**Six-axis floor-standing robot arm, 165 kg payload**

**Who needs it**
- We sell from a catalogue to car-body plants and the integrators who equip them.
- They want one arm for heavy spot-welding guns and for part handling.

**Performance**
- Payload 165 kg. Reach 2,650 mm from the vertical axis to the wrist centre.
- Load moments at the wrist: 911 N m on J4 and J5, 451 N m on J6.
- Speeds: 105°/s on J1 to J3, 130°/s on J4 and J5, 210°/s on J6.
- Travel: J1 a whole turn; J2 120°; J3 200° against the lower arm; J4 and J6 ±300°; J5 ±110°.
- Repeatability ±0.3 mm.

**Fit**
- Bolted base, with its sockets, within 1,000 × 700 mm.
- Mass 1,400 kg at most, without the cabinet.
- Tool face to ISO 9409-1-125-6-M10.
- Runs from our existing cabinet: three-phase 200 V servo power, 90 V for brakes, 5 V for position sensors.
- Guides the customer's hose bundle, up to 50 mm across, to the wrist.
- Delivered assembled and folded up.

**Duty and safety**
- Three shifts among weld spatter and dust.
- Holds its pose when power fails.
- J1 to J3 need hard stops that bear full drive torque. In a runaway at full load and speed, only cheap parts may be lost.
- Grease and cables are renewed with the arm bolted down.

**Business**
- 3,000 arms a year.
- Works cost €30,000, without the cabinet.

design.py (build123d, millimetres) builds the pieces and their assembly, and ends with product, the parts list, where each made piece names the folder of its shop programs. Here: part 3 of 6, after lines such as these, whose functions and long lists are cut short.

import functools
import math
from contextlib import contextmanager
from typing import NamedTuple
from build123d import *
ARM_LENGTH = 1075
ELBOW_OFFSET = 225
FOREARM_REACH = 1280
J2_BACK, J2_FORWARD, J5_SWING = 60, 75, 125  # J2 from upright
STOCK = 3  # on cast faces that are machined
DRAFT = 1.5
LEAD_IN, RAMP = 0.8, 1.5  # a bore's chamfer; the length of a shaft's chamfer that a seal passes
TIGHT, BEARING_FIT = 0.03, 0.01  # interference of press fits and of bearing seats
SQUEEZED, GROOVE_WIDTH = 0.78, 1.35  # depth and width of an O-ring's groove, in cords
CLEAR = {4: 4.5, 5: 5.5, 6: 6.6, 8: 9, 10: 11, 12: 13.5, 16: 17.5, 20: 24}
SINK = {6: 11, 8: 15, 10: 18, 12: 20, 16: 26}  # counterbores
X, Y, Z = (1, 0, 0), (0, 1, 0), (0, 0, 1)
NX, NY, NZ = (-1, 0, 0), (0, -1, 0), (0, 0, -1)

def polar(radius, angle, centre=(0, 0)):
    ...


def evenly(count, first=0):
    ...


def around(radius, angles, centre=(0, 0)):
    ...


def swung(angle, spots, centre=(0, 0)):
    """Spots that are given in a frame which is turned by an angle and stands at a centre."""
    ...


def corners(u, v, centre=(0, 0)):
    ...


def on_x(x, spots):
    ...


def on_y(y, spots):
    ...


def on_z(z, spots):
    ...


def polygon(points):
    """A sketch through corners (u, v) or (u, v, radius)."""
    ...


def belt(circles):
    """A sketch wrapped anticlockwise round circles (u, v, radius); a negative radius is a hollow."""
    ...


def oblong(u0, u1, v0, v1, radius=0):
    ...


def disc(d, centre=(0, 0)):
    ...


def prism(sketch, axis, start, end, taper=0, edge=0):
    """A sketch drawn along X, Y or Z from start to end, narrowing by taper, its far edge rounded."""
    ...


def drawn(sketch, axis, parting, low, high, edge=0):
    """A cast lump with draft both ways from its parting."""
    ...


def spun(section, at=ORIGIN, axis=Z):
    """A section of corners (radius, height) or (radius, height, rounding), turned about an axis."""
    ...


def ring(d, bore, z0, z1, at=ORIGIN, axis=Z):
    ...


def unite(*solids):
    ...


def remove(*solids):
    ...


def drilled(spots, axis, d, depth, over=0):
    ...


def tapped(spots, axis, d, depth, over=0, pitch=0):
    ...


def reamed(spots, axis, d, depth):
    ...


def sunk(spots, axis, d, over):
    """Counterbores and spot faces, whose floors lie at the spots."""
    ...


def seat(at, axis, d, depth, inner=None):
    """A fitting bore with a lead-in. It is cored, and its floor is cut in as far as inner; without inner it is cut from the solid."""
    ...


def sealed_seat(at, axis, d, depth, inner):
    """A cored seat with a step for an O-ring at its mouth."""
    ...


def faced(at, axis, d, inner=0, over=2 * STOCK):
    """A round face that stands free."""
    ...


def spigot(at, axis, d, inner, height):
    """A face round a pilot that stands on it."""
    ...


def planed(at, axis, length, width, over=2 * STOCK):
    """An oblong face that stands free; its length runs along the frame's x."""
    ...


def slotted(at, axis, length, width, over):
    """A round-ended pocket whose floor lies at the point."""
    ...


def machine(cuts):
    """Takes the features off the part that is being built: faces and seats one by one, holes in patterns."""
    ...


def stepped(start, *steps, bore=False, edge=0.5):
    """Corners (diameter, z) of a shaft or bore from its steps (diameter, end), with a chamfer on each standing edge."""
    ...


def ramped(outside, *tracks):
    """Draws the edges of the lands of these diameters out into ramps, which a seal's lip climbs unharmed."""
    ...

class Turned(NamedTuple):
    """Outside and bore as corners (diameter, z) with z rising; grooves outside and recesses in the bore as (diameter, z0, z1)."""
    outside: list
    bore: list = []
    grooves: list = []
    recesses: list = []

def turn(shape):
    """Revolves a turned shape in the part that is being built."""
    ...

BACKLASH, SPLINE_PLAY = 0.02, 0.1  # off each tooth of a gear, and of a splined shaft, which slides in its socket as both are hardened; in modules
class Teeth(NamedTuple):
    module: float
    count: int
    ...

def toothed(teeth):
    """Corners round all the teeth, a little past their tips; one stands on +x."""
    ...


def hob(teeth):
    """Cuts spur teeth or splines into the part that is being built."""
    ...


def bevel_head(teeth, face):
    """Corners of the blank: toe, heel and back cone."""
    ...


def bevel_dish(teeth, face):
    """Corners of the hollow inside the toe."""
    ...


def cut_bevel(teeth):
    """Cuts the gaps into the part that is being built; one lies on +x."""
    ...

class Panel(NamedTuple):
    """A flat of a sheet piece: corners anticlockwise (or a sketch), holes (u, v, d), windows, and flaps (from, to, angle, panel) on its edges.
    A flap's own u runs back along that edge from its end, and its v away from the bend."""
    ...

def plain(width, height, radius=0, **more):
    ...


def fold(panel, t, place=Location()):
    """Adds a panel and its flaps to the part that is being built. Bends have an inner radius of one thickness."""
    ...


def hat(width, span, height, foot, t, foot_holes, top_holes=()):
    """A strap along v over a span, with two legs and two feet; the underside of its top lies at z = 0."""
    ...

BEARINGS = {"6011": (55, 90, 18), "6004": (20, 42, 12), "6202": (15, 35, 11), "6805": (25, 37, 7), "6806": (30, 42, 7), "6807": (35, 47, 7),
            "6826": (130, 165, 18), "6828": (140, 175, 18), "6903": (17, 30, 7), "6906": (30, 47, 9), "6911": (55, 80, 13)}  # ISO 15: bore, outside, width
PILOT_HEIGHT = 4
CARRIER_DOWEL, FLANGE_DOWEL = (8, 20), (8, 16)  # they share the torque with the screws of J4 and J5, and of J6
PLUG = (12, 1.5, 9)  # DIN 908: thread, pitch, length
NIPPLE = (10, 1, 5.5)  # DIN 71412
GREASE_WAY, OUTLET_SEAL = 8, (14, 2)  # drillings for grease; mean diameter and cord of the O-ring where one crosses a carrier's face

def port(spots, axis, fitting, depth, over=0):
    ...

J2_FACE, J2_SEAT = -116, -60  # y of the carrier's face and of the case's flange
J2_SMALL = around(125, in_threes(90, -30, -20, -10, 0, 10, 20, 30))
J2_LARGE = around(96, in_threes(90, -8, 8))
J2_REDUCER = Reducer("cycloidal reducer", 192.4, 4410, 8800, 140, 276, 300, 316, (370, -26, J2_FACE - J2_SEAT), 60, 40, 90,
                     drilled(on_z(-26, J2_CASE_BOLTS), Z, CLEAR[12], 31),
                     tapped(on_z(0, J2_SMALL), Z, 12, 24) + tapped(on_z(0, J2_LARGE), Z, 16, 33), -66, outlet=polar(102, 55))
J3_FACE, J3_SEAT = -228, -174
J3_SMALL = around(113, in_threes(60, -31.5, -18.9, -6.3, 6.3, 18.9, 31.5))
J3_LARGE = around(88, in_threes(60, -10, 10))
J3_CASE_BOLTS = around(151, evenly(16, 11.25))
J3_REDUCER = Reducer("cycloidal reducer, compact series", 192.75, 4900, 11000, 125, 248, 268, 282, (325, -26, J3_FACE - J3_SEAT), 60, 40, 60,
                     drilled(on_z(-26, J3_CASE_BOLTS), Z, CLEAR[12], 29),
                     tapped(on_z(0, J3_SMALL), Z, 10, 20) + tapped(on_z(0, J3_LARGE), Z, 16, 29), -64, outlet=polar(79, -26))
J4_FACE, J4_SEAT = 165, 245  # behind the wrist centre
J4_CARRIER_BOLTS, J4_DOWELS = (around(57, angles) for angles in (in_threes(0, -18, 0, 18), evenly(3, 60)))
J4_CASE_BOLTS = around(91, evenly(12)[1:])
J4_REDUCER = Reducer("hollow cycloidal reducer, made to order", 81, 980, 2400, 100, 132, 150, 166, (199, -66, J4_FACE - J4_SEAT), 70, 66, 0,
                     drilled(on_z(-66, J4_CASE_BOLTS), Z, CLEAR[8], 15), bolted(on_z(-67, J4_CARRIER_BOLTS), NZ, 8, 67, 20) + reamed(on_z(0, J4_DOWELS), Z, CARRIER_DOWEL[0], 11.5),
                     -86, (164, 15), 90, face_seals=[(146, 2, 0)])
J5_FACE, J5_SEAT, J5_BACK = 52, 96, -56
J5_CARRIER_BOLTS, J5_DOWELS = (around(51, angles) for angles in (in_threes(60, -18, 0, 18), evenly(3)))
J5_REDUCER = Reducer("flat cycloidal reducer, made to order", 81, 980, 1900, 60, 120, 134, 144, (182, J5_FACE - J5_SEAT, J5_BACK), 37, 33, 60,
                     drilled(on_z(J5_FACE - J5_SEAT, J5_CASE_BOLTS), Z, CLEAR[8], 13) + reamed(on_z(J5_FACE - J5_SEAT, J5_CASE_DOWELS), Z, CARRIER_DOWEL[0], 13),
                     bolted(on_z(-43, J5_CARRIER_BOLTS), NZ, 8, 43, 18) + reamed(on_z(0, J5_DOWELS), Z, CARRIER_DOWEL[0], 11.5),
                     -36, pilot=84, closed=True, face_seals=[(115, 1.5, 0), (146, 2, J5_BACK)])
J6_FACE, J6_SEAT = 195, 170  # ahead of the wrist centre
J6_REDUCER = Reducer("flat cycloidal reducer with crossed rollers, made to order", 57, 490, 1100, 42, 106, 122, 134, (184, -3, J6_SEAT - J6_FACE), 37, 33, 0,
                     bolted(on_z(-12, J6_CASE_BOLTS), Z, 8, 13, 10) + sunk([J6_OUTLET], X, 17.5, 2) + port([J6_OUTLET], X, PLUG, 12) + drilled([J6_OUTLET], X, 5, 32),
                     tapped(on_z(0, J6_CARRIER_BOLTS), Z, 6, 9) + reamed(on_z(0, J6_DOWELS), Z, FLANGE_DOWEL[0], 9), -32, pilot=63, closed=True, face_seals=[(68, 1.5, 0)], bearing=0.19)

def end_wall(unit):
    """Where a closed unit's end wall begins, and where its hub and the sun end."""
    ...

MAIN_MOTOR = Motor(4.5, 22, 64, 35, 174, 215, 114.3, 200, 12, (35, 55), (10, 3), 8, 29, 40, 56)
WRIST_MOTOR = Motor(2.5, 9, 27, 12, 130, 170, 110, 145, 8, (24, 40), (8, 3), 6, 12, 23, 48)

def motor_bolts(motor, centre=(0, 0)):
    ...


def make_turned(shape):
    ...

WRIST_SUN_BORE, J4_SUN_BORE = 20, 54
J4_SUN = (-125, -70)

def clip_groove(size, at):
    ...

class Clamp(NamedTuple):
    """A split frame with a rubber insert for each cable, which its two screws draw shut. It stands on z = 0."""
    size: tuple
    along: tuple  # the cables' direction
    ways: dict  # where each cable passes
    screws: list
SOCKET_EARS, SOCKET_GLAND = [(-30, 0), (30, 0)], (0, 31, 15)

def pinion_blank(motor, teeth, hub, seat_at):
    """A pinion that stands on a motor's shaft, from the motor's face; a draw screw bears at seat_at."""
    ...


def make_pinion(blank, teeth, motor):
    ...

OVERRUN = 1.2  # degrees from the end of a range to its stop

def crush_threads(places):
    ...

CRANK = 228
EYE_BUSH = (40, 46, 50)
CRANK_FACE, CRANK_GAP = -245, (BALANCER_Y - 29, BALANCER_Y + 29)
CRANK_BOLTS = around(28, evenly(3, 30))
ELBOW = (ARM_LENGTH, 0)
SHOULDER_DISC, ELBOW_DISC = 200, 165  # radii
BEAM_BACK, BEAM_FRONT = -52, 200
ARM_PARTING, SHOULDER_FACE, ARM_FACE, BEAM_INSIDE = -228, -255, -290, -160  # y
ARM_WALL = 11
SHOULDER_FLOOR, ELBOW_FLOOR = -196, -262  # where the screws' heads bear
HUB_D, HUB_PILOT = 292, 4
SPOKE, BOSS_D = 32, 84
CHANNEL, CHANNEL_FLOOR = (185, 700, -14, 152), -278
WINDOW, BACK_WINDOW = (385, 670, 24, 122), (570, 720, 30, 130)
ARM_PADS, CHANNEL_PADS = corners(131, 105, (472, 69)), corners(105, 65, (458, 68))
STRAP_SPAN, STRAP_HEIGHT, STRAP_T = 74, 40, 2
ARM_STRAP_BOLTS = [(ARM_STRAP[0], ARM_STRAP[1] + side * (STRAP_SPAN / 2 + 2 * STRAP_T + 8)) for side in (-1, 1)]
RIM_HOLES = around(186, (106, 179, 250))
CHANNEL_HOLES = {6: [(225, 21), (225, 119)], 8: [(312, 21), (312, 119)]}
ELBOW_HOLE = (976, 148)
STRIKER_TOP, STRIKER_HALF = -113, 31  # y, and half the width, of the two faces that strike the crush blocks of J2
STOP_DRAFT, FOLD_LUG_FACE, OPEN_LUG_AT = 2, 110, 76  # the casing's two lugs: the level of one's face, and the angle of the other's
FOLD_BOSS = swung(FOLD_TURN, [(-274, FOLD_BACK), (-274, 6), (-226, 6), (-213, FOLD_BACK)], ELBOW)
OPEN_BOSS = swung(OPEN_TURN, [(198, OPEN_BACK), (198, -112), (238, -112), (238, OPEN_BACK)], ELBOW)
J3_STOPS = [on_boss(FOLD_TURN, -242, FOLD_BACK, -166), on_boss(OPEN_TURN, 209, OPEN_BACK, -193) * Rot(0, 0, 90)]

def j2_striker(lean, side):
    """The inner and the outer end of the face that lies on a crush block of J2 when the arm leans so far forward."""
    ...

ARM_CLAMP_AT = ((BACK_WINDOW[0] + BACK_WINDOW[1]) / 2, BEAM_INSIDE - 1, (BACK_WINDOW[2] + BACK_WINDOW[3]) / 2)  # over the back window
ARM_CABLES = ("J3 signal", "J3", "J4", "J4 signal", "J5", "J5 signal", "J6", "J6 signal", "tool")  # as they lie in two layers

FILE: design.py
ARM_CLAMP = Clamp((60, 150, 16), Z, {name: (9 - 18 * (k % 2), 16 * (k // 2) - 28 - 4 * (k < 2), 0) for k, name in enumerate(ARM_CABLES)}, [(0, -64), (0, 64)])
ARM_LOOP_X = 695  # two posts hold a second clamp out here, from which the harness arches over to the casing
ARM_CLAMP_BOLTS, ARM_POSTS = ([(x, ARM_CLAMP_AT[2] + v) for _, v in ARM_CLAMP.screws] for x in (ARM_CLAMP_AT[0], ARM_LOOP_X))


def spoke_pocket(centre, middle, radius, corner):
    """The sketch of one of three pockets between spokes."""
    apex = polar(SPOKE / 2 / math.sin(math.radians(60)), middle, centre)
    wedge = polygon([apex, *around(2.4 * radius, (middle - 60, middle, middle + 60), apex)])
    pocket = (wedge & disc(2 * radius, centre)).cut(disc(BOSS_D, centre)).face()
    return pocket.fillet_2d(corner, pocket.vertices())


def arm_flanks(inset=0):
    return [(360, BEAM_BACK - 350, -350 - inset), (600, BEAM_BACK - 400, -400 - inset)]


def arm_outline():
    return belt([(0, 0, SHOULDER_DISC), (0, -CRANK, 40), *arm_flanks(), (*ELBOW, ELBOW_DISC), (700, BEAM_FRONT - 600, 600)])


@functools.cache
def arm_outside():
    with BuildPart() as body:
        # the outer half, whose face falls from the beam to the shoulder
        face = polygon([(-300, 0), (-300, SHOULDER_FACE), (130, SHOULDER_FACE, 400), (300, ARM_FACE, 400), (1300, ARM_FACE), (1300, 0)])
        outer = (prism(arm_outline(), Y, ARM_PARTING, ARM_FACE - 10, 2) & prism(face, Z, -300, 300)).solid()
        add(outer.fillet(11, [e for e in outer.edges() if e.bounding_box().max.Y < SHOULDER_FACE + 1 and e.bounding_box().size.X > 1]))
        # the inner half: shoulder disc, beam, hub and stop bosses
        inner = prism(arm_outline(), Y, ARM_PARTING, CRANK_GAP[0], 2, 4)
        beam = prism(belt([(0, 0, 146), *arm_flanks(1.5), (900, -20, 70), (900, 110, 70), (700, BEAM_FRONT - 600, 598.5), (60, 98, 100)]), Y, CRANK_GAP[0] - 5, BEAM_INSIDE, 2, 12)
        relief = spun([(0, J3_FACE + HUB_PILOT + STOCK), (226, J3_FACE + HUB_PILOT + STOCK, 30), (335, BEAM_INSIDE + 2), (335, 0), (0, 0)], (ARM_LENGTH, 0, 0), Y)
        add(inner.fuse(beam).cut(relief))
        add(prism(disc(HUB_D + 4), Y, CRANK_GAP[0] - 5, J2_FACE + HUB_PILOT + STOCK, DRAFT))
        add(prism(polygon([(156, 150, 10), (290, 150, 10), (262, 236, 30), (166, 246, 24)]), Y, ARM_PARTING, -118, 2, 8))
        unite(*(prism(polygon([(*corner, 4) for corner in boss]), Y, ARM_PARTING, top, STOP_DRAFT) for boss, top in ((FOLD_BOSS, -155), (OPEN_BOSS, -167))))
        add(prism(polygon([(*corner, 4) for corner in j2_striker(J2_FORWARD + OVERRUN, 1) + [(204, 190), (204, 104), (160, 104)]]), Y, BEAM_INSIDE - 5, STRIKER_TOP, 1))
        inner, outer = j2_striker(-J2_BACK - OVERRUN, -1)
        lug = polygon([(*inner, 4), (*outer, 4), (18, -CRANK - 46, 39), (132, -60, 4), (-62, -110, 4)])
        add(prism(lug, Y, CRANK_GAP[1], STRIKER_TOP, DRAFT))  # inner lug of the crank, whose nose is the other striker
        # pockets, channel and pads of the outer face
        for middle in evenly(3, 90):
            remove(prism(spoke_pocket((0, 0), middle, 176, 18), Y, ARM_FACE + 22, SHOULDER_FLOOR - 2, 7, 6))
        remove(prism(disc(306, ELBOW), Y, ARM_FACE - 1, ARM_FACE + 8, 25), prism(disc(66, ELBOW), Y, ARM_FACE + 7, ARM_FACE + 20, 15, 4))
        for middle in evenly(3, 60):
            remove(prism(spoke_pocket(ELBOW, middle, 147, 16), Y, ARM_FACE + 7, ELBOW_FLOOR - 2, 12, 4))
        remove(prism(oblong(*CHANNEL, 16), Y, ARM_FACE - 1, CHANNEL_FLOOR, 20))
        add([prism(disc(39, p), Y, ARM_PARTING, ARM_FACE - 4, DRAFT) for p in ARM_PADS] + [prism(disc(32, p), Y, CHANNEL_FLOOR + 2, CHANNEL_FLOOR - 8, 6) for p in CHANNEL_PADS])
        add([prism(disc(24, p), Y, ARM_PARTING - 4, SHOULDER_FACE - 2, 2) for p in RIM_HOLES])
        add([prism(disc(66, p), Y, J2_FACE + 10, J2_FACE - 62, 3, 8) for p in around(96, evenly(3, 30))], mode=Mode.SUBTRACT)  # lightening
        remove(spun([(0, -222), (26, -222, 8), (28, -182, 6), (79, -180, 8), (82, J2_FACE + 10), (0, J2_FACE + 10)], axis=Y))
    return body.part


def arm_room():
    """The cored hollow of the beam, with its two windows."""
    low, high = BEAM_BACK + ARM_WALL + 2, BEAM_FRONT - ARM_WALL - 3
    outline = polygon([(196, low - 12, 16), (330, low, 100), (640, low, 200), (800, -72, 10), (800, 66, 20), (905, 70, 12), (940, 164, 10), (700, high, 200), (126, high - 2, 12), (134, 146, 40), (192, 46, 200)])
    depth = polygon([(90, -242), (200, -250), (330, CHANNEL_FLOOR + ARM_WALL), (950, CHANNEL_FLOOR + ARM_WALL), (950, -238), (846, -236), (732, BEAM_INSIDE - ARM_WALL), (90, BEAM_INSIDE - ARM_WALL)])
    boss = prism(polygon([(178, 168, 8), (264, 168, 8), (248, 218, 14), (184, 224, 10)]), Y, ARM_PARTING + 16, -138, 1, 6)
    hollow = drawn(outline, Y, ARM_PARTING, ARM_FACE, BEAM_INSIDE) & prism(depth, Z, -200, 300)
    hollow = hollow.cut(*(ring(26, 0, -30, 0, at, Y) for at in on_y(BEAM_INSIDE, ARM_CLAMP_BOLTS + ARM_POSTS)))
    return hollow.fuse(boss, prism(oblong(*WINDOW, 44), Y, -255, ARM_FACE - 30, 2), prism(oblong(*BACK_WINDOW, 40), Y, -200, BEAM_INSIDE + 30, 2))


@functools.cache
def arm_casting():
    with BuildPart() as casting:
        add(arm_outside())
        remove(arm_room())
    return casting.part


def at_elbow(spots):
    return [(ARM_LENGTH + u, v) for u, v in spots]


J3_GRIP, J2_GRIP = J3_FACE - ELBOW_FLOOR, J2_FACE - SHOULDER_FLOOR
GREASE_OUTLETS = on_y(SHOULDER_FLOOR, [J2_REDUCER.outlet]) + on_y(ELBOW_FLOOR, at_elbow([J3_REDUCER.outlet]))

ARM_CUTS = (faced((0, J2_FACE + HUB_PILOT, 0), Y, HUB_D + 6, 270, 4) + seat((0, J2_FACE + HUB_PILOT, 0), Y, J2_REDUCER.carrier, HUB_PILOT)
            + faced((ARM_LENGTH, J3_FACE + HUB_PILOT, 0), Y, 402, 240, 4) + seat((ARM_LENGTH, J3_FACE + HUB_PILOT, 0), Y, J3_REDUCER.carrier, HUB_PILOT)
            + drilled(on_y(J2_FACE, J2_SMALL), Y, CLEAR[12], J2_GRIP + 3) + drilled(on_y(J2_FACE, J2_LARGE), Y, CLEAR[16], J2_GRIP + 3)
            + drilled(on_y(J3_FACE, at_elbow(J3_SMALL)), Y, CLEAR[10], J3_GRIP + 3) + drilled(on_y(J3_FACE, at_elbow(J3_LARGE)), Y, CLEAR[16], J3_GRIP + 3)
            + sunk(on_y(SHOULDER_FLOOR, J2_SMALL), NY, SINK[12], 4) + sunk(on_y(SHOULDER_FLOOR, J2_LARGE), NY, SINK[16], 4)
            + sunk(on_y(ELBOW_FLOOR, at_elbow(J3_SMALL)), NY, SINK[12], 4) + sunk(on_y(ELBOW_FLOOR, at_elbow(J3_LARGE)), NY, SINK[16], 4)
            + sunk([(0, CRANK_FACE, -CRANK)], NY, 72, 12) + seat((0, CRANK_FACE, -CRANK), NY, EYE_BUSH[0], 133)
            + tapped([(u, CRANK_FACE, v - CRANK) for u, v in CRANK_BOLTS], NY, 6, 15)
            + tapped(on_y(ARM_FACE - 4, ARM_PADS), NY, 12, 18) + tapped(on_y(CHANNEL_FLOOR - 8, CHANNEL_PADS), NY, 12, 24)
            + sunk(on_y(CHANNEL_FLOOR + 1, ARM_STRAP_BOLTS), NY, 34, 2) + tapped(on_y(CHANNEL_FLOOR + 1, ARM_STRAP_BOLTS), NY, 6, 18)
            + tapped(on_y(SHOULDER_FACE - 2, RIM_HOLES), NY, 8, 16) + tapped(on_y(ARM_FACE, [ELBOW_HOLE]), NY, 6, 12)
            + [cut for size, spots in CHANNEL_HOLES.items() for cut in tapped(on_y(CHANNEL_FLOOR, spots), NY, size, 2 * size + 1)]
            + sunk(GREASE_OUTLETS, NY, SINK[12], 4) + port(GREASE_OUTLETS, NY, PLUG, 12) + drilled(GREASE_OUTLETS[:1], NY, GREASE_WAY, J2_GRIP + 1) + drilled(GREASE_OUTLETS[1:], NY, GREASE_WAY, J3_GRIP + 1)
            + crush_threads(J3_STOPS) + sunk(on_y(ARM_CLAMP_AT[1], ARM_POSTS), Y, 24, 2) + tapped(on_y(ARM_CLAMP_AT[1], ARM_POSTS), Y, 10, 19)
            + planed(ARM_CLAMP_AT, Y, 70, 160, 2) + tapped(on_y(ARM_CLAMP_AT[1], ARM_CLAMP_BOLTS), Y, 8, 16))


def make_lower_arm():
    with BuildPart() as arm:
        add(arm_casting())
        machine(ARM_CUTS)
    return arm.part


STRAP = hat(20, STRAP_SPAN, STRAP_HEIGHT, 16, STRAP_T, [(10, 8, CLEAR[6])])


def make_cable_strap():
    with BuildPart() as strap:
        fold(STRAP, STRAP_T)
    return strap.part


# ================================================================ elbow casing: J3 on y, the forearm toward -x
ELBOW_RING_D, ELBOW_RING_FACE, ELBOW_RING_HOLES = 392, -220, 362
J3_MOTOR_FACE, CASING_BACK = -42, -72  # y
GEARBOX_FRONT, GEARBOX_REAR, GEARBOX_Y, GEARBOX_LOW, GEARBOX_TOP = -300, -170, 134, 92, 361
GUARD_Y, GUARD_T = 146, 2
# Wrist gears. A pinion's teeth are measured from its motor's face, a gear's from the wrist centre
J4_PINION_TEETH, J5_PINION_TEETH, J6_PINION_TEETH = Teeth(2, 32, 77, 97), Teeth(2, 32, 53, 73), Teeth(2, 24, 27, 46)
J4_GEAR_TEETH, J5_GEAR_TEETH, J6_GEAR_TEETH = Teeth(2, 64, 1014, 1032), Teeth(2, 64, 1038, 1056), Teeth(2, 44, 1064, 1082)
WRIST_TRAINS = {"J4": (135, J4_PINION_TEETH, J4_GEAR_TEETH), "J5": (45, J5_PINION_TEETH, J5_GEAR_TEETH), "J6": (292, J6_PINION_TEETH, J6_GEAR_TEETH)}  # the motor's angle first
WRIST_MOTORS_AT = [polar((pinion.pitch_d + gear.pitch_d) / 2, angle, (0, ELBOW_OFFSET)) for angle, pinion, gear in WRIST_TRAINS.values()]
FOREARM_PILOT = 150
FOREARM_BOLTS, FOREARM_DOWELS, FOREARM_DOWEL = corners(84, 50) + corners(50, 84), [(-92, 0), (92, 0)], (10, 30)
GUARD_BOLTS, GUARD_RING_BOLTS = [(-186, 240), (-186, 296)], around(218, (109, 31))
POST_X, POST_PAD = -283, 355
POST_BOLTS = [(x, y) for x in (-286, -240) for y in (-36, 36)]
J3_GREASE, GEARBOX_GREASE = around(122, (180, 0)), [(-235, 130), (-235, 320)]  # inlet and vent; inlet and outlet
TOOL_SOCKET_AT = (-235, GEARBOX_Y + 1, 200)
TIE_RADIUS, TIE_ANGLE = 137, 25  # the post that the harness is tied to
LOOP_RADIUS, LOOP_ANGLE = 140, 260  # the clamp that the harness arches over to, on two more posts
CASING_POSTS = [polar(TIE_RADIUS, TIE_ANGLE)] + swung(LOOP_ANGLE, [(LOOP_RADIUS, v) for _, v in ARM_CLAMP.screws])
OPEN_LUG = [polar(186, OPEN_LUG_AT), (*polar(222, OPEN_LUG_AT), 2), polar(195, 101), polar(186, 101)]  # on the ring's rim; its steep side meets a crush block on 19.6 x 50 mm
RING_BOSS, RING_BOSS_FACE = polar(194, -61), -162  # set back, so that it passes over that block
RING_BOSS_THREAD = tapped(on_y(RING_BOSS_FACE, [polar(14, -61, RING_BOSS)]), NY, 6, 12)
MARK_HOLES = around(190, (-27, -36))  # for the plate of J3's zero mark


@functools.cache
def casing_outside():
    r, parting = ELBOW_RING_D / 2, -GEARBOX_Y
    with BuildPart() as body:
        add(spun([(0, ELBOW_RING_FACE - STOCK), (r, ELBOW_RING_FACE - STOCK), (r + 2, parting), (r + 1, -122, 12), (150, CASING_BACK, 12), (0, CASING_BACK)], axis=Y))
        add(prism(oblong(-90, 90, -90, 82, 12), Y, CASING_BACK - 2, J3_MOTOR_FACE + STOCK, DRAFT))
        add([prism(disc(28, at), Y, CASING_BACK - 24, J3_MOTOR_FACE + STOCK, DRAFT) for at in CASING_POSTS])
        add(prism(oblong(GEARBOX_FRONT - 5.8, GEARBOX_REAR + 7, GEARBOX_LOW - 4, GEARBOX_TOP, 14), Y, parting, GEARBOX_Y + STOCK, 1, 5))
        add(prism(polygon([(GEARBOX_FRONT + 2, 120, 10), (GEARBOX_FRONT + 2, GEARBOX_LOW - 2, 20), (-140, -120, 20), (-60, 150, 10), (-90, 198, 20), (-170, 220, 10)]), Y, parting, CASING_BACK - 4, 2, 6))  # web
        add(prism(polygon([(-278, FOLD_LUG_FACE, 8), (-140, FOLD_LUG_FACE, 8), (-136, 168, 8), (-176, 212, 8), (-268, 136, 8)]), Y, parting, -180, STOP_DRAFT, 4))  # stop lug
        add(drawn(disc(52, RING_BOSS), Y, parting - 10, RING_BOSS_FACE, parting + 6, 5))
        add(prism(polygon(OPEN_LUG), Y, parting, ELBOW_RING_FACE + 1, 0.6))
        add([prism(belt([(*p, 8.5), (*(0.85 * v for v in p), 12)]), Y, parting + 14, -GUARD_Y - STOCK, DRAFT) for p in GUARD_RING_BOLTS])
        for root, face in ((parting + 1, -GUARD_Y - STOCK), (GEARBOX_Y - 6, GUARD_Y + STOCK)):
            add(prism(oblong(-200, -174, 226, 310, 6), Y, root, face, DRAFT))
    return body.part


def casing_rooms():
    """The cored grease rooms of J3 and of the wrist gears."""
    flange, body = J3_REDUCER.flange[0] / 2 + 2 - STOCK, J3_REDUCER.body / 2 - STOCK
    j3 = spun([(0, ELBOW_RING_FACE - 30), (flange, ELBOW_RING_FACE - 30), (flange, J3_SEAT - STOCK), (body, J3_SEAT - STOCK), (body, -140), (185, -140, 6), (185, -124, 6), (144, -88, 8), (54, -88), (54, J3_MOTOR_FACE + 30), (0, J3_MOTOR_FACE + 30)], axis=Y)
    section = polygon([(-118, 110, 24), (110, 110, 24), (110, 342, 24), (54, 342, 6), (44, 324, 6), (-44, 324, 6), (-54, 342, 6), (-118, 342, 24)])
    room = prism(section, X, GEARBOX_FRONT + 31, GEARBOX_REAR - 24)
    ways = [ring(FOREARM_PILOT - 2 * STOCK, 0, GEARBOX_FRONT - 40, GEARBOX_FRONT + 33, (0, 0, ELBOW_OFFSET), X)]
    ways += [ring(76, 0, GEARBOX_REAR - 28, GEARBOX_REAR + 36, (0, *at), X) for at in WRIST_MOTORS_AT]
    return j3, room.fuse(*ways)


@functools.cache
def casing_casting():
    with BuildPart() as casting:
        add(casing_outside())
        remove(*casing_rooms())
    return casting.part


def casing_cuts():
    front = (GEARBOX_FRONT, 0, ELBOW_OFFSET)
    cuts = (faced((0, ELBOW_RING_FACE, 0), NY, ELBOW_RING_D + 6, J3_REDUCER.flange[0] - 6) + seat((0, ELBOW_RING_FACE, 0), NY, J3_REDUCER.flange[0] + 4, J3_SEAT - ELBOW_RING_FACE, J3_REDUCER.body - 10)
            + seat((0, J3_SEAT, 0), NY, J3_REDUCER.body, 36, J3_REDUCER.body - 2 * STOCK) + tapped(on_y(J3_SEAT, J3_CASE_BOLTS), NY, 12, 25)
            + tapped(on_y(ELBOW_RING_FACE, around(ELBOW_RING_HOLES / 2, evenly(24))), NY, 10, 20) + tapped(on_y(ELBOW_RING_FACE, MARK_HOLES), NY, 6, 12)
            + RING_BOSS_THREAD
            + sunk(on_y(-GUARD_Y, GUARD_RING_BOLTS), NY, 40, 4) + tapped(on_y(-GUARD_Y, GUARD_RING_BOLTS), NY, 6, 14)
            + planed((0, J3_MOTOR_FACE, 0), Y, 184, 182) + seat((0, J3_MOTOR_FACE, 0), Y, MAIN_MOTOR.pilot, 47, 108) + tapped(on_y(J3_MOTOR_FACE, motor_bolts(MAIN_MOTOR)), Y, 12, 25)
            + [cut for at in on_y(J3_MOTOR_FACE, CASING_POSTS) for cut in faced(at, Y, 34)] + tapped(on_y(J3_MOTOR_FACE, CASING_POSTS), Y, 10, 20)
            + sunk(on_y(CASING_BACK - 1, J3_GREASE), Y, 22, 2) + port(on_y(CASING_BACK - 1, J3_GREASE[:1]), Y, NIPPLE, 18) + port(on_y(CASING_BACK - 1, J3_GREASE[1:]), Y, PLUG, 18)
            + sunk(on_y(GEARBOX_Y + 1, GEARBOX_GREASE), Y, 22, 3) + port(on_y(GEARBOX_Y + 1, GEARBOX_GREASE[:1]), Y, NIPPLE, 29) + port(on_y(GEARBOX_Y + 1, GEARBOX_GREASE[1:]), Y, PLUG, 29)
            + slotted(TOOL_SOCKET_AT, Y, 80, 34, 3) + tapped([(TOOL_SOCKET_AT[0] + u, *TOOL_SOCKET_AT[1:]) for u, _ in SOCKET_EARS], Y, 6, 15)
            + tapped([(-284, -GEARBOX_Y, 325)], NY, 10, 16)
            + planed((GEARBOX_FRONT, 0, 224), NX, 2 * GEARBOX_Y + 14, 286, 8) + sealed_seat(front, NX, FOREARM_PILOT, 32, FOREARM_PILOT - 2 * STOCK)
            + tapped([(GEARBOX_FRONT, y, ELBOW_OFFSET + z) for y, z in FOREARM_BOLTS], NX, 12, 23.5)
            + reamed([(GEARBOX_FRONT, y, ELBOW_OFFSET + z) for y, z in FOREARM_DOWELS], NX, FOREARM_DOWEL[0], FOREARM_DOWEL[1] / 2 + 1)
            + planed((GEARBOX_REAR, 2, 296), X, 2 * GEARBOX_Y + 10, 138, 8) + planed((GEARBOX_REAR, 51, 168), X, 183, 144, 8)
            + sunk(on_z(POST_PAD, POST_BOLTS), Z, 24, 6) + tapped(on_z(POST_PAD, POST_BOLTS), Z, 10, 20))
    for side in (NY, Y):
        cuts += planed((-187, side[1] * GUARD_Y, 268), side, 30, 90, 4) + tapped(on_y(side[1] * GUARD_Y, GUARD_BOLTS), side, 6, 14)
    for at in WRIST_MOTORS_AT:
        cuts += seat((GEARBOX_REAR, *at), X, WRIST_MOTOR.pilot, 7, 74) + tapped(on_x(GEARBOX_REAR, motor_bolts(WRIST_MOTOR, at)), X, 8, 15)
    return cuts


def make_elbow_casing():
    with BuildPart() as casing:
        add(casing_casting())
        machine(casing_cuts())
    return casing.part


GUARD_FRONT, GUARD_PEAK, GUARD_TOP = -200, 48, 369
GUARD_SLOPE, GUARD_RUN, GUARD_SKIRT, GUARD_LAP = 60, 321, 128, 52


def guard_side_panel():
    """Its outline follows the roof's outer face."""
    bend = 2 * GUARD_T
    start = polar(bend, 90 - GUARD_SLOPE, (GUARD_PEAK, GUARD_TOP - GUARD_T))
    knee = polar(GUARD_RUN, -GUARD_SLOPE, start)
    back, low = knee[0] + bend * (1 - math.sin(math.radians(GUARD_SLOPE))), knee[1] - bend / 2 - GUARD_SKIRT
    peak = polar(3, -GUARD_SLOPE, start)
    outline = polygon([(GUARD_FRONT, peak[1]), (GUARD_FRONT, 224, 4), (-160, 224, 3), (-140, 204, 3), (20, 204), (20, low), (back, low), (back, knee[1] - 1), peak])
    return Panel(outline.cut(disc(ELBOW_RING_D + 15), polygon([polar(190, 74), (*polar(229, 74), 3), polar(200, 101), polar(190, 101)])), [(u, v, CLEAR[6]) for u, v in GUARD_BOLTS + GUARD_RING_BOLTS + [(-73, 279)]])


def make_guard_side():
    with BuildPart() as side:
        fold(guard_side_panel(), GUARD_T)
    return side.part


def guard_roof_panel():
    wide, long = 2 * GUARD_Y, GUARD_PEAK - GUARD_FRONT - 3
    top = [(GUARD_FRONT, -GUARD_Y), (GUARD_PEAK, -GUARD_Y), (GUARD_PEAK, GUARD_Y), (GUARD_FRONT, GUARD_Y)]
    skirt = plain(wide, GUARD_SKIRT, flaps=[((wide - 60, GUARD_SKIRT), (3, GUARD_SKIRT), -90, plain(wide - 63, 14, 3))])  # a turned edge stiffens it
    slope = plain(wide, GUARD_RUN, flaps=[((wide, GUARD_RUN), (0, GUARD_RUN), GUARD_SLOPE - 90, skirt)])
    slant = GUARD_LAP / math.tan(math.radians(GUARD_SLOPE))  # the laps end along the slope
    near, far = (Panel([(0, 0), (long, 0), (long + back, GUARD_LAP, 3), (-front, GUARD_LAP, 3)]) for front, back in ((slant, 0), (0, slant)))
    return Panel(top, flaps=[(top[1], top[2], -GUARD_SLOPE, slope), (top[0], (GUARD_PEAK - 3, -GUARD_Y), -90, near), ((GUARD_PEAK - 3, GUARD_Y), top[3], -90, far)])


def make_guard_roof():
    with BuildPart() as roof:
        fold(guard_roof_panel(), GUARD_T)
    return roof.part


J4_PINION = pinion_blank(WRIST_MOTOR, J4_PINION_TEETH, 40, 71)
J5_PINION = pinion_blank(WRIST_MOTOR, J5_PINION_TEETH, 40, 61)
J6_PINION = pinion_blank(WRIST_MOTOR, J6_PINION_TEETH, 40, 46)


def make_j4_pinion():
    return make_pinion(J4_PINION, J4_PINION_TEETH, WRIST_MOTOR)


def make_j5_pinion():
    return make_pinion(J5_PINION, J5_PINION_TEETH, WRIST_MOTOR)


def make_j6_pinion():
    return make_pinion(J6_PINION, J6_PINION_TEETH, WRIST_MOTOR)


# ================================================================ forearm and its shafts, measured back from the wrist centre
FOREARM_ROOT, FOREARM_FLANGE = FOREARM_REACH + GEARBOX_FRONT, 45
TUBE_D, TUBE_WALL, BELL_D, FOREARM_LAND = 136, 9, 200, 211
ROOT_BEARING = FOREARM_ROOT - 6  # where the outer shaft's bearing begins
ROOT_END = ROOT_BEARING + BEARINGS["6011"][2]
NOSE_BEARING = J4_FACE - J4_SUN[0]  # its second bearing, behind the sun, whose outer ring floats
NOSE_END = NOSE_BEARING + BEARINGS["6011"][2]
J4_SEAL = (60, 80, 8)  # one behind each bearing keeps the grease out of the tube
J4_SEALS_AT = (NOSE_END + 2 + J4_SEAL[2], ROOT_BEARING - 1 - J4_SEAL[2])  # their backs
WRIST_NIPPLE = (280, 0, -90)  # sunk into the underside: the inlet for J4 and the whole wrist
RETAINER_BOLTS = around(60, evenly(4, 45))
FOREARM_PADS, FOREARM_EYE = (510, 680), 848
PAD_TOP = TUBE_D / 2 + 9


@functools.cache
def forearm_outside():
    r, bell, flange = TUBE_D / 2, BELL_D / 2, FOREARM_ROOT - FOREARM_FLANGE
    with BuildPart() as body:
        add(spun([(0, J4_SEAT - 7), (bell, J4_SEAT - 7), (bell, 270, 3), (bell - 4, 274), (bell - 4, 300, 24), (r - 1, 342, 24), (r - 1, 362, 6), (r + 6, 370, 6), (r + 6, 398, 8), (r, 408, 8),
                  (r, 884, 10), (r + 6, 896, 8), (r + 7, flange + 4), (FOREARM_PILOT / 2 + STOCK, flange + 4), (FOREARM_PILOT / 2 + STOCK, ROOT_END + 6), (0, ROOT_END + 6)], axis=X))
        add(drawn(oblong(J4_SEAT - 5.5, ROOT_END + 5, -120, 120), Z, 0, -120, 120), mode=Mode.INTERSECT)
        add(ring(FOREARM_LAND, 0, flange + 4, FOREARM_ROOT + 7, axis=X) & drawn(oblong(flange, FOREARM_ROOT + 5.5, -120, 120), Z, 0, -120, 120))
        block = prism(polygon([(104, -70, 12), (66, -110, 12), (-66, -110, 12), (-104, -70, 12), (-107, 0), (-104, 70, 12), (-66, 110, 12), (66, 110, 12), (104, 70, 12), (107, 0)]), X, flange - 5, FOREARM_ROOT + 9)
        add(block & drawn(oblong(flange - 2, FOREARM_ROOT - 1, -120, 120), Z, 0, -120, 120))
        add([prism(oblong(x - 15, x + 15, -32, 32, 6), Z, r - 14, PAD_TOP + STOCK, 3) for x in FOREARM_PADS] + [prism(disc(38, (FOREARM_EYE, 0)), Z, r - 8, PAD_TOP + STOCK, 3)])
    return body.part


def forearm_room():
    bore, pilot, bearing, seal = TUBE_D / 2 - TUBE_WALL, J4_REDUCER.body / 2 - STOCK, BEARINGS["6011"][1] / 2 - STOCK, J4_SEAL[1] / 2 - STOCK
    hub, front, rear = NOSE_BEARING - 1 - STOCK, J4_SEALS_AT[0] + 4, J4_SEALS_AT[1] - 8
    return spun([(0, J4_SEAT - 70), (pilot, J4_SEAT - 70), (pilot, 304, 10), (56, 304, 5), (54, hub), (bearing, hub), (bearing, NOSE_END - 2), (seal, NOSE_END - 2), (seal, front), (bore - 2, front + 2, 10),
                 (bore, 400), (bore, 935, 15), (seal, rear), (seal, ROOT_BEARING + STOCK), (bearing, ROOT_BEARING + STOCK), (bearing, ROOT_END + 70), (0, ROOT_END + 70)], axis=X)


@functools.cache
def forearm_casting():
    with BuildPart() as casting:
        add(forearm_outside())
        remove(forearm_room())
    return casting.part


FOREARM_GRIP, ROOT_WASHER = 42, (24, 13, 2.5)
HEAD_LANDS = [(76, 71, 96), (92, 37, 60)]  # milled beside the tube for the screws' washers: y, floor, width
FOREARM_CUTS = (faced((J4_SEAT, 0, 0), NX, BELL_D + 4, J4_REDUCER.body - 10) + seat((J4_SEAT, 0, 0), NX, J4_REDUCER.body, 20, J4_REDUCER.body - 2 * STOCK) + tapped(on_x(J4_SEAT, J4_CASE_BOLTS), NX, 8, 18)
                + [cut for up in (Z, NZ) for y, z, width in HEAD_LANDS for side in (-1, 1) for cut in planed((FOREARM_ROOT - FOREARM_GRIP - 11, side * y, up[2] * z), up, 22, width, 112 - z)]
                + faced((ROOT_END, 0, 0), X, FOREARM_PILOT + 10, 70) + spigot((FOREARM_ROOT, 0, 0), X, FOREARM_LAND + 4, FOREARM_PILOT - 0.15, ROOT_END - FOREARM_ROOT)
                + seat((ROOT_END, 0, 0), X, BEARINGS["6011"][1] - 2 * BEARING_FIT, BEARINGS["6011"][2], 72) + tapped(on_x(ROOT_END, RETAINER_BOLTS), X, 6, 14)
                + faced((NOSE_BEARING - 1, 0, 0), NX, 114, 80, STOCK) + seat((NOSE_BEARING - 1, 0, 0), NX, BEARINGS["6011"][1], BEARINGS["6011"][2] + 2, 72)
                + seat((NOSE_END + 1, 0, 0), NX, J4_SEAL[1], J4_SEAL[2] + 1, 72) + seat((ROOT_BEARING, 0, 0), X, J4_SEAL[1], J4_SEAL[2] + 1, 72)
                + drilled(on_x(FOREARM_ROOT, FOREARM_BOLTS), X, CLEAR[12], FOREARM_GRIP + 1) + reamed(on_x(FOREARM_ROOT, FOREARM_DOWELS), X, FOREARM_DOWEL[0], FOREARM_DOWEL[1] / 2 + 1)
                + sunk([WRIST_NIPPLE], NZ, 18, 11) + port([WRIST_NIPPLE], NZ, NIPPLE, 13)
                + [cut for x in FOREARM_PADS for cut in planed((x, 0, PAD_TOP), Z, 34, 68) + tapped(on_z(PAD_TOP, [(x, -20), (x, 20)]), Z, 8, 11)]
                + faced((FOREARM_EYE, 0, PAD_TOP), Z, 40) + tapped([(FOREARM_EYE, 0, PAD_TOP)], Z, 10, 21))


def make_forearm():
    with BuildPart() as forearm:
        add(forearm_casting())
        machine(FOREARM_CUTS)
    return forearm.part


RETAINER_T = 4
RETAINER = Panel(disc(138), [(0, 0, 80)] + [(u, v, CLEAR[6]) for u, v in RETAINER_BOLTS])


def make_bearing_retainer():
    with BuildPart() as retainer:
        fold(RETAINER, RETAINER_T)
    return retainer.part


# Three shafts, one inside the other. The outer one has the J4 sun pressed on its front, the others a spline that runs in the wrist's grease.
# At its back each has a gear pressed on, and the bearing and snap ring of the next. A lip seal closes each end of both tubes
J5_SPLINE, J6_SPLINE = Teeth(0.8, 45, 152, 180, SPLINE_PLAY), Teeth(0.8, 22, 123, 141, SPLINE_PLAY)
SPLINE_LEAD, SPLINE_NECK = 3, 8  # the taper that finds the socket; where the hob runs out
FRONT_SEALS, REAR_SEALS = {"J5": (38, 48, 4), "J6": (20, 30, 7)}, {"J5": (40, 47, 4), "J6": (22, 30, 4)}  # by the shaft that they run on
J4_FRONT, TUBE_END = 245, 13  # the outer shaft's front; bearing, snap ring and seal take so much of a tube's back
FRONT_SEALS_AT = {"J5": J4_FRONT + FRONT_SEALS["J5"][2], "J6": J5_SPLINE.z0 + 1 + FRONT_SEALS["J6"][2]}  # their backs
J5_BEARING_AT, J6_BEARING_AT = J4_GEAR_TEETH.z1 - TUBE_END, J5_GEAR_TEETH.z1 - TUBE_END
J4_GRIP_END, J5_GRIP_END = J4_GEAR_TEETH.z0 - 4, J5_GEAR_TEETH.z0  # the gears grip by their hubs alone, clear of the bearing seats in the tubes
# The J5 gear's seat is short, so six dogs in its back engage slots in its shaft's end.
# Under the teeth the shaft only centres the gear, which leaves the bearing's seat round
DOGS, DOG_WIDTH, DOG_PLAY, DOG_BORE, DOGS_END = 6, 8, 0.04, 31, J5_GEAR_TEETH.z1 + 4
J5_GEAR_BORE = 34.95
J5_RING_AT, J6_RING_AT = J5_BEARING_AT + BEARINGS["6807"][2], J6_BEARING_AT + BEARINGS["6903"][2]


def splined(spline, track, *steps):
    """Corners of a shaft whose spline is followed by a seal's track, which begins at track, and by its other steps."""
    return [(spline.root_d, spline.z0), (spline.tip_d, spline.z0 + SPLINE_LEAD), (spline.tip_d, track - RAMP)] + stepped(track, *steps)[1:]


def spline_neck(spline):
    return round(spline.root_d - 0.2, 2), spline.z1, spline.z1 + SPLINE_NECK


J4_SHAFT = Turned(ramped(stepped(J4_FRONT, (J4_SUN_BORE + TIGHT, NOSE_BEARING), (55 + BEARING_FIT, NOSE_END), (J4_SEAL[0], J4_SEALS_AT[0] + 7), (62, J4_SEALS_AT[1] - 10), (J4_SEAL[0], ROOT_BEARING), (55 + BEARING_FIT, J4_GEAR_TEETH.z1)), J4_SEAL[0]),
                  stepped(J4_FRONT, (FRONT_SEALS["J5"][1], FRONT_SEALS_AT["J5"]), (44, J5_BEARING_AT), (47 - BEARING_FIT, J4_GEAR_TEETH.z1), bore=True), recesses=[clip_groove(47, J5_RING_AT)])
J5_SHAFT = Turned(splined(J5_SPLINE, J4_FRONT - 7, (FRONT_SEALS["J5"][0], J4_FRONT + 15), (40, J5_BEARING_AT), (35 + BEARING_FIT, J5_GRIP_END), (J5_GEAR_BORE - 0.01, DOGS_END)),
                  stepped(J5_SPLINE.z0, (FRONT_SEALS["J6"][1], FRONT_SEALS_AT["J6"]), (28, J6_BEARING_AT), (30 - BEARING_FIT, J5_GEAR_TEETH.z1), (DOG_BORE - 0.4, DOGS_END), bore=True), [spline_neck(J5_SPLINE)], [clip_groove(30, J6_RING_AT)])
# It would whirl at 3650 rpm, and runs at 1995. The inner two are straightened to 0.2 after hardening
J6_SHAFT = Turned(splined(J6_SPLINE, J5_SPLINE.z0 - 1, (FRONT_SEALS["J6"][0], J5_SPLINE.z0 + 13), (25, J6_BEARING_AT - 4), (20, J6_BEARING_AT), (17 + BEARING_FIT, J6_GEAR_TEETH.z1)), grooves=[spline_neck(J6_SPLINE)])
# The J4 gear is relieved over the bearing seat in its shaft; the hubs of J5 and J6 are their seals' tracks
J4_GEAR = Turned(stepped(ROOT_END, (66, J4_GEAR_TEETH.z0), (J4_GEAR_TEETH.tip_d, J4_GEAR_TEETH.z1)), stepped(ROOT_END, (55 - 0.05, J4_GRIP_END), (56, J4_GEAR_TEETH.z1), bore=True))
J5_GEAR = Turned(ramped(stepped(J5_RING_AT, (REAR_SEALS["J5"][0], J4_GEAR_TEETH.z1 + 2), (54, J5_GEAR_TEETH.z0), (J5_GEAR_TEETH.tip_d, J5_GEAR_TEETH.z1), (48, DOGS_END)), REAR_SEALS["J5"][0]),
                 stepped(J5_RING_AT, (J5_GEAR_BORE, J5_GEAR_TEETH.z1 + 0.3), (DOG_BORE, DOGS_END), bore=True), recesses=[(35.6, J5_GEAR_TEETH.z1 - 1.7, J5_GEAR_TEETH.z1 + 0.3)])
J6_GEAR = Turned(ramped(stepped(J6_RING_AT, (REAR_SEALS["J6"][0], DOGS_END + 1.5), (34, J6_GEAR_TEETH.z0), (J6_GEAR_TEETH.tip_d, J6_GEAR_TEETH.z1)), REAR_SEALS["J6"][0]),
                 stepped(J6_RING_AT, (17 - TIGHT, J6_GEAR_TEETH.z1), bore=True))


def make_j4_shaft():
    return make_turned(J4_SHAFT)


def mesh_angle(joint):
    """The turn of a wrist shaft's gear at which it meshes with its pinion."""
    angle, pinion, gear = WRIST_TRAINS[joint]
    return angle + (angle - 180) * pinion.count / gear.count + 180 / gear.count


def dog_slots():
    """Corners of the tool that slots the J5 shaft's end."""
    half = DOG_WIDTH / 2
    return [p for angle in evenly(DOGS, mesh_angle("J5")) for p in swung(angle, [(13, -half), (18.5, -half), (18.5, half), (13, half)])]


def dog_gaps():
    """Corners of the broach that leaves the dogs standing in the J5 gear."""
    half = (DOG_WIDTH - DOG_PLAY) / 2
    return [p for angle in evenly(DOGS) for p in swung(angle, [(17.6, -half), (14, -half), (14, half), (17.6, half), polar(18.1, 180 / DOGS)])]


def make_j5_shaft():
    with BuildPart() as shaft:
        add(make_gear(J5_SHAFT, J5_SPLINE))
        remove(prism(polygon(dog_slots()), Z, J5_GEAR_TEETH.z1, DOGS_END))
    return shaft.part


def make_j6_shaft():
    return make_gear(J6_SHAFT, J6_SPLINE)


def make_gear(blank, teeth):
    with BuildPart() as gear:
        turn(blank)
        hob(teeth)
    return gear.part


def make_j4_gear():
    return make_gear(J4_GEAR, J4_GEAR_TEETH)


def make_j5_gear():
    with BuildPart() as gear:
        add(make_gear(J5_GEAR, J5_GEAR_TEETH))
        remove(prism(polygon(dog_gaps()), Z, J5_GEAR_TEETH.z1 - 2, DOGS_END))
    return gear.part


def make_j6_gear():
    return make_gear(J6_GEAR, J6_GEAR_TEETH)


# ================================================================ wrist body: J4 on x, J5 on y
NECK_D, BARREL_D, BARREL_END = 112, 108, -62
WRIST_FLANGE_D, WRIST_FLANGE, WRIST_BEVEL = 166, 143, 12  # its front edge is bevelled, so that the fork's scoops leave 7 mm over the J6 reducer
NECK_BEARINGS = (58, J4_FACE - PILOT_HEIGHT - BEARINGS["6011"][2])
SLEEVE_D, SLEEVE_START = 55, 40
BARREL_SEAL = (SLEEVE_D, BEARINGS["6911"][1], 7)
BARREL_SEAT = BARREL_SEAL[2] + 1 + BEARINGS["6911"][2]  # it takes the near bearing of J5 and that seal
CLAMP_LUG = 126
CLAMP_LUG_BOLTS = [(154, -13), (154, 13)]


@functools.cache
def wrist_outside():
    with BuildPart() as body:
        add(spun([(0, BARREL_END - 6), (BARREL_D / 2, BARREL_END - 6), (BARREL_D / 2, 18, 6), (61, 26, 4), (61, J5_FACE + 6), (0, J5_FACE + 6)], axis=Y))
        add(drawn(oblong(-70, 70, BARREL_END - 4.5, J5_FACE + 4.5), Z, 0, -70, 70), mode=Mode.INTERSECT)
        add(spun([(0, 0), (NECK_D / 2 - 4, 0), (NECK_D / 2, 50), (NECK_D / 2, WRIST_FLANGE + 4), (0, WRIST_FLANGE + 4)], axis=X))
        r = WRIST_FLANGE_D / 2
        flange = spun([(0, WRIST_FLANGE - 4), (r - WRIST_BEVEL - 4, WRIST_FLANGE - 4), (r, WRIST_FLANGE + WRIST_BEVEL), (r, J4_FACE + 6), (0, J4_FACE + 6)], axis=X)
        add(flange & drawn(oblong(WRIST_FLANGE - 1, J4_FACE + 5, -90, 90), Z, 0, -90, 90))
        add(drawn(oblong(WRIST_FLANGE + 1, J4_FACE - 0.5, 62, CLAMP_LUG + STOCK, 3), Z, 0, -24, 24, 2))
    return body.part


def wrist_room():
    cored, shoulder = BARREL_SEAL[1] / 2 - STOCK, BARREL_END + BARREL_SEAT + 4
    barrel = spun([(0, BARREL_END - 40), (cored, BARREL_END - 40), (cored, shoulder), (43, shoulder + 1, 5), (43, J5_FACE - 10), (42 - STOCK, J5_FACE - 7), (42 - STOCK, J5_FACE + 40), (0, J5_FACE + 40)], axis=Y)
    return barrel.fuse(spun([(0, 0), (38, 0), (41.5, 24), (41.5, J4_FACE + 50), (0, J4_FACE + 50)], axis=X))


@functools.cache
def wrist_casting():
    with BuildPart() as casting:
        add(wrist_outside())
        remove(wrist_room())
    return casting.part

WRIST_CUTS = (faced((J4_FACE, 0, 0), X, WRIST_FLANGE_D + 4, 80) + seat((J4_FACE, 0, 0), X, BEARINGS["6011"][1], J4_FACE - NECK_BEARINGS[0], 82)
              + tapped(on_x(J4_FACE, J4_CARRIER_BOLTS), X, 8, 15) + reamed(on_x(J4_FACE, J4_DOWELS), X, CARRIER_DOWEL[0], 11)
              + sunk([(0, J5_FACE, 0)], Y, 128, 6) + seat((0, J5_FACE, 0), Y, J5_REDUCER.pilot, 11, 78) + tapped(on_y(J5_FACE, J5_CARRIER_BOLTS), Y, 8, 15) + reamed(on_y(J5_FACE, J5_DOWELS), Y, CARRIER_DOWEL[0], 11)
              + planed((154, CLAMP_LUG, 0), Y, 26, 52) + tapped(on_y(CLAMP_LUG, CLAMP_LUG_BOLTS), Y, 8, 16)
              + faced((0, BARREL_END, 0), NY, BARREL_D + 4, 46) + seat((0, BARREL_END, 0), NY, BARREL_SEAL[1] - BEARING_FIT, BARREL_SEAT, BARREL_SEAL[1] - 2 * STOCK))


def make_wrist_body():
    with BuildPart() as body:
        add(wrist_casting())
        machine(WRIST_CUTS)
    return body.part


# Gears, sleeves and spacers of the wrist
J5_BEVEL_TEETH, J6_BEVEL_TEETH = Teeth(3, 25), Teeth(3, 16)
J5_FACE_WIDTH, J6_FACE_WIDTH = 12, 8
J5_HEAD, J6_HEAD = ((bevel_head(*gear), bevel_dish(*gear)) for gear in ((J5_BEVEL_TEETH, J5_FACE_WIDTH), (J6_BEVEL_TEETH, J6_FACE_WIDTH)))
INNER_BEARINGS = (34, 96)
J5_SOCKET, J6_SOCKET = (J5_SPLINE.z0 - 2, J5_SPLINE.z1 + 2), (J6_SPLINE.z0 - 3, J6_SPLINE.z1 + 2)
SHIM = 0.5  # one of 0.3 to 0.7 is chosen for each mitre pair, to set its backlash


def bevel_blank(head, dish, *steps, bore=(), grooves=()):
    """A mitre gear's head with the shank behind it, solid or with the steps of a bore."""
    inside = stepped(dish[-1][1], *(bore or [(0, steps[-1][1])]), bore=True)
    return Turned(head + [(steps[0][0], head[-1][1])] + stepped(head[-1][1], *steps)[2:], dish + inside, list(grooves))


J5_DRIVE_BEVEL = bevel_blank(*J5_HEAD, (62, NECK_BEARINGS[0]), (55 + BEARING_FIT, J5_SOCKET[1]),
                             bore=[(37 - BEARING_FIT, INNER_BEARINGS[1] + 7), (J5_SPLINE.root_d + 0.4, J5_SOCKET[1])], grooves=[clip_groove(55, J4_FACE - PILOT_HEIGHT)])
J6_DRIVE_BEVEL = bevel_blank(*J6_HEAD, (28.4, INNER_BEARINGS[0]), (25 + BEARING_FIT, J6_SOCKET[1]), grooves=[clip_groove(25, INNER_BEARINGS[1] + 7)])
J6_SOCKET_CUTS = seat((0, 0, J6_SOCKET[1]), Z, 16.5, J6_SOCKET[1] - J6_SOCKET[0] + 5)
J5_BEVEL = bevel_blank(*J5_HEAD, (30, J5_FACE - SHIM), (WRIST_SUN_BORE + TIGHT, J5_FACE + 36))
CROSS_BEARINGS, SPUR_TEETH = (44, 78), Teeth(2, 29, 96, 110)
CROSS_SHAFT = bevel_blank(*J6_HEAD, (26, CROSS_BEARINGS[0]), (20 + BEARING_FIT, SPUR_TEETH.z1))
SPUR_RUN = 2 * SPUR_TEETH.pitch_d  # from J5 to the second cross shaft
J6_SUN_END = J6_FACE + end_wall(J6_REDUCER)[1] - SPUR_RUN  # from the second cross shaft
J6_BEVEL = bevel_blank(*J6_HEAD, (28, J6_SUN_END - SHIM), (WRIST_SUN_BORE + TIGHT, 62))
# A sleeve slides into the fork, and its flange is screwed down on a shim; two jacking threads draw it out. The first is the near trunnion of J5 too
CHEEK_FLOOR, SLEEVE_END, SLEEVE_FLANGE_D = -86, 92, 82
SLEEVE_FIT, SLEEVE_CORD, SLEEVE_SEAL_AT = SLEEVE_D - 2 * BEARING_FIT, 2.5, 70
SLEEVE_BOLTS, SLEEVE_JACKS = (around(36, angles) for angles in (evenly(4, 45), evenly(2, 90)))
CROSS_GAP = (CROSS_BEARINGS[0] + BEARINGS["6004"][2], CROSS_BEARINGS[1])
CROSS_END = CROSS_BEARINGS[1] + BEARINGS["6004"][2]
BEARING_SLEEVE = Turned(ramped(stepped(SLEEVE_START, (SLEEVE_FIT, SHIM - CHEEK_FLOOR), (SLEEVE_FLANGE_D, SLEEVE_END)), SLEEVE_FIT),
                        stepped(SLEEVE_START, (42 - BEARING_FIT, CROSS_GAP[0]), (36, CROSS_GAP[1]), (42 - BEARING_FIT, SLEEVE_END), bore=True),
                        [(SLEEVE_D - 2 * SQUEEZED * SLEEVE_CORD, SLEEVE_SEAL_AT - 1.7, SLEEVE_SEAL_AT + 1.7)])
BEARING_SLEEVE_CUTS = drilled(on_z(SLEEVE_END, SLEEVE_BOLTS), Z, CLEAR[5], 7) + tapped(on_z(SLEEVE_END, SLEEVE_JACKS), Z, 5, 8)
SLEEVE_SHIM = Panel(disc(SLEEVE_FLANGE_D), [(0, 0, SLEEVE_D + 0.6)] + [(u, v, CLEAR[5]) for u, v in SLEEVE_BOLTS])
WRIST_GEAR = Turned(stepped(CROSS_END, (26, SPUR_TEETH.z0), (SPUR_TEETH.tip_d, SPUR_TEETH.z1)), stepped(CROSS_END, (20 - TIGHT, SPUR_TEETH.z1), bore=True))
IDLER_BEARING = SPUR_TEETH.z0 - 0.5
# The idler's bearing lies between a lip and a snap ring
IDLER_LIP, IDLER_SEAT, IDLER_RING_AT = 2, BEARINGS["6202"][1] - BEARING_FIT, IDLER_BEARING + BEARINGS["6202"][2]
IDLER_TEETH = SPUR_TEETH._replace(z0=IDLER_BEARING - IDLER_LIP)
IDLER_GEAR = Turned(stepped(IDLER_TEETH.z0, (IDLER_TEETH.tip_d, IDLER_TEETH.z1)), stepped(IDLER_TEETH.z0, (31, IDLER_BEARING), (IDLER_SEAT, IDLER_TEETH.z1), bore=True),
                    recesses=[clip_groove(35, IDLER_RING_AT)])
IDLER_PIN = Turned(stepped(82, (20.97, IDLER_BEARING), (15 + BEARING_FIT, IDLER_BEARING + 10.8)), stepped(82, (CLEAR[6], IDLER_BEARING + 10.8), bore=True))
OUTER_SPACER, INNER_SPACER, SMALL_SPACER, CROSS_SPACER = (Turned(stepped(0, (d, length)), stepped(0, (bore, length), bore=True)) for d, bore, length in (
    (89.7, 82, NECK_BEARINGS[1] - NECK_BEARINGS[0] - 18), (62, 55.3, NECK_BEARINGS[1] - NECK_BEARINGS[0] - 18), (28.4, 25.3, INNER_BEARINGS[1] - INNER_BEARINGS[0] - 7), (26, 20.3, CROSS_GAP[1] - CROSS_GAP[0])))


def make_bevel(blank, teeth):
    with BuildPart() as gear:
        turn(blank)
        cut_bevel(teeth)
    return gear.part


def socket_for(spline):
    """Corners of the broach."""
    return toothed(spline._replace(play=0))


def make_j5_drive_bevel():
    with BuildPart() as gear:
        add(make_bevel(J5_DRIVE_BEVEL, J5_BEVEL_TEETH))
        remove(prism(polygon(socket_for(J5_SPLINE)), Z, *J5_SOCKET))
    return gear.part


def make_j6_drive_bevel():
    with BuildPart() as gear:
        add(make_bevel(J6_DRIVE_BEVEL, J6_BEVEL_TEETH))
        machine(J6_SOCKET_CUTS)
        remove(prism(polygon(socket_for(J6_SPLINE)), Z, *J6_SOCKET))
    return gear.part


def make_j5_bevel():
    return make_bevel(J5_BEVEL, J5_BEVEL_TEETH)


def make_j6_bevel():
    return make_bevel(J6_BEVEL, J6_BEVEL_TEETH)


def make_cross_shaft():
    return make_bevel(CROSS_SHAFT, J6_BEVEL_TEETH)
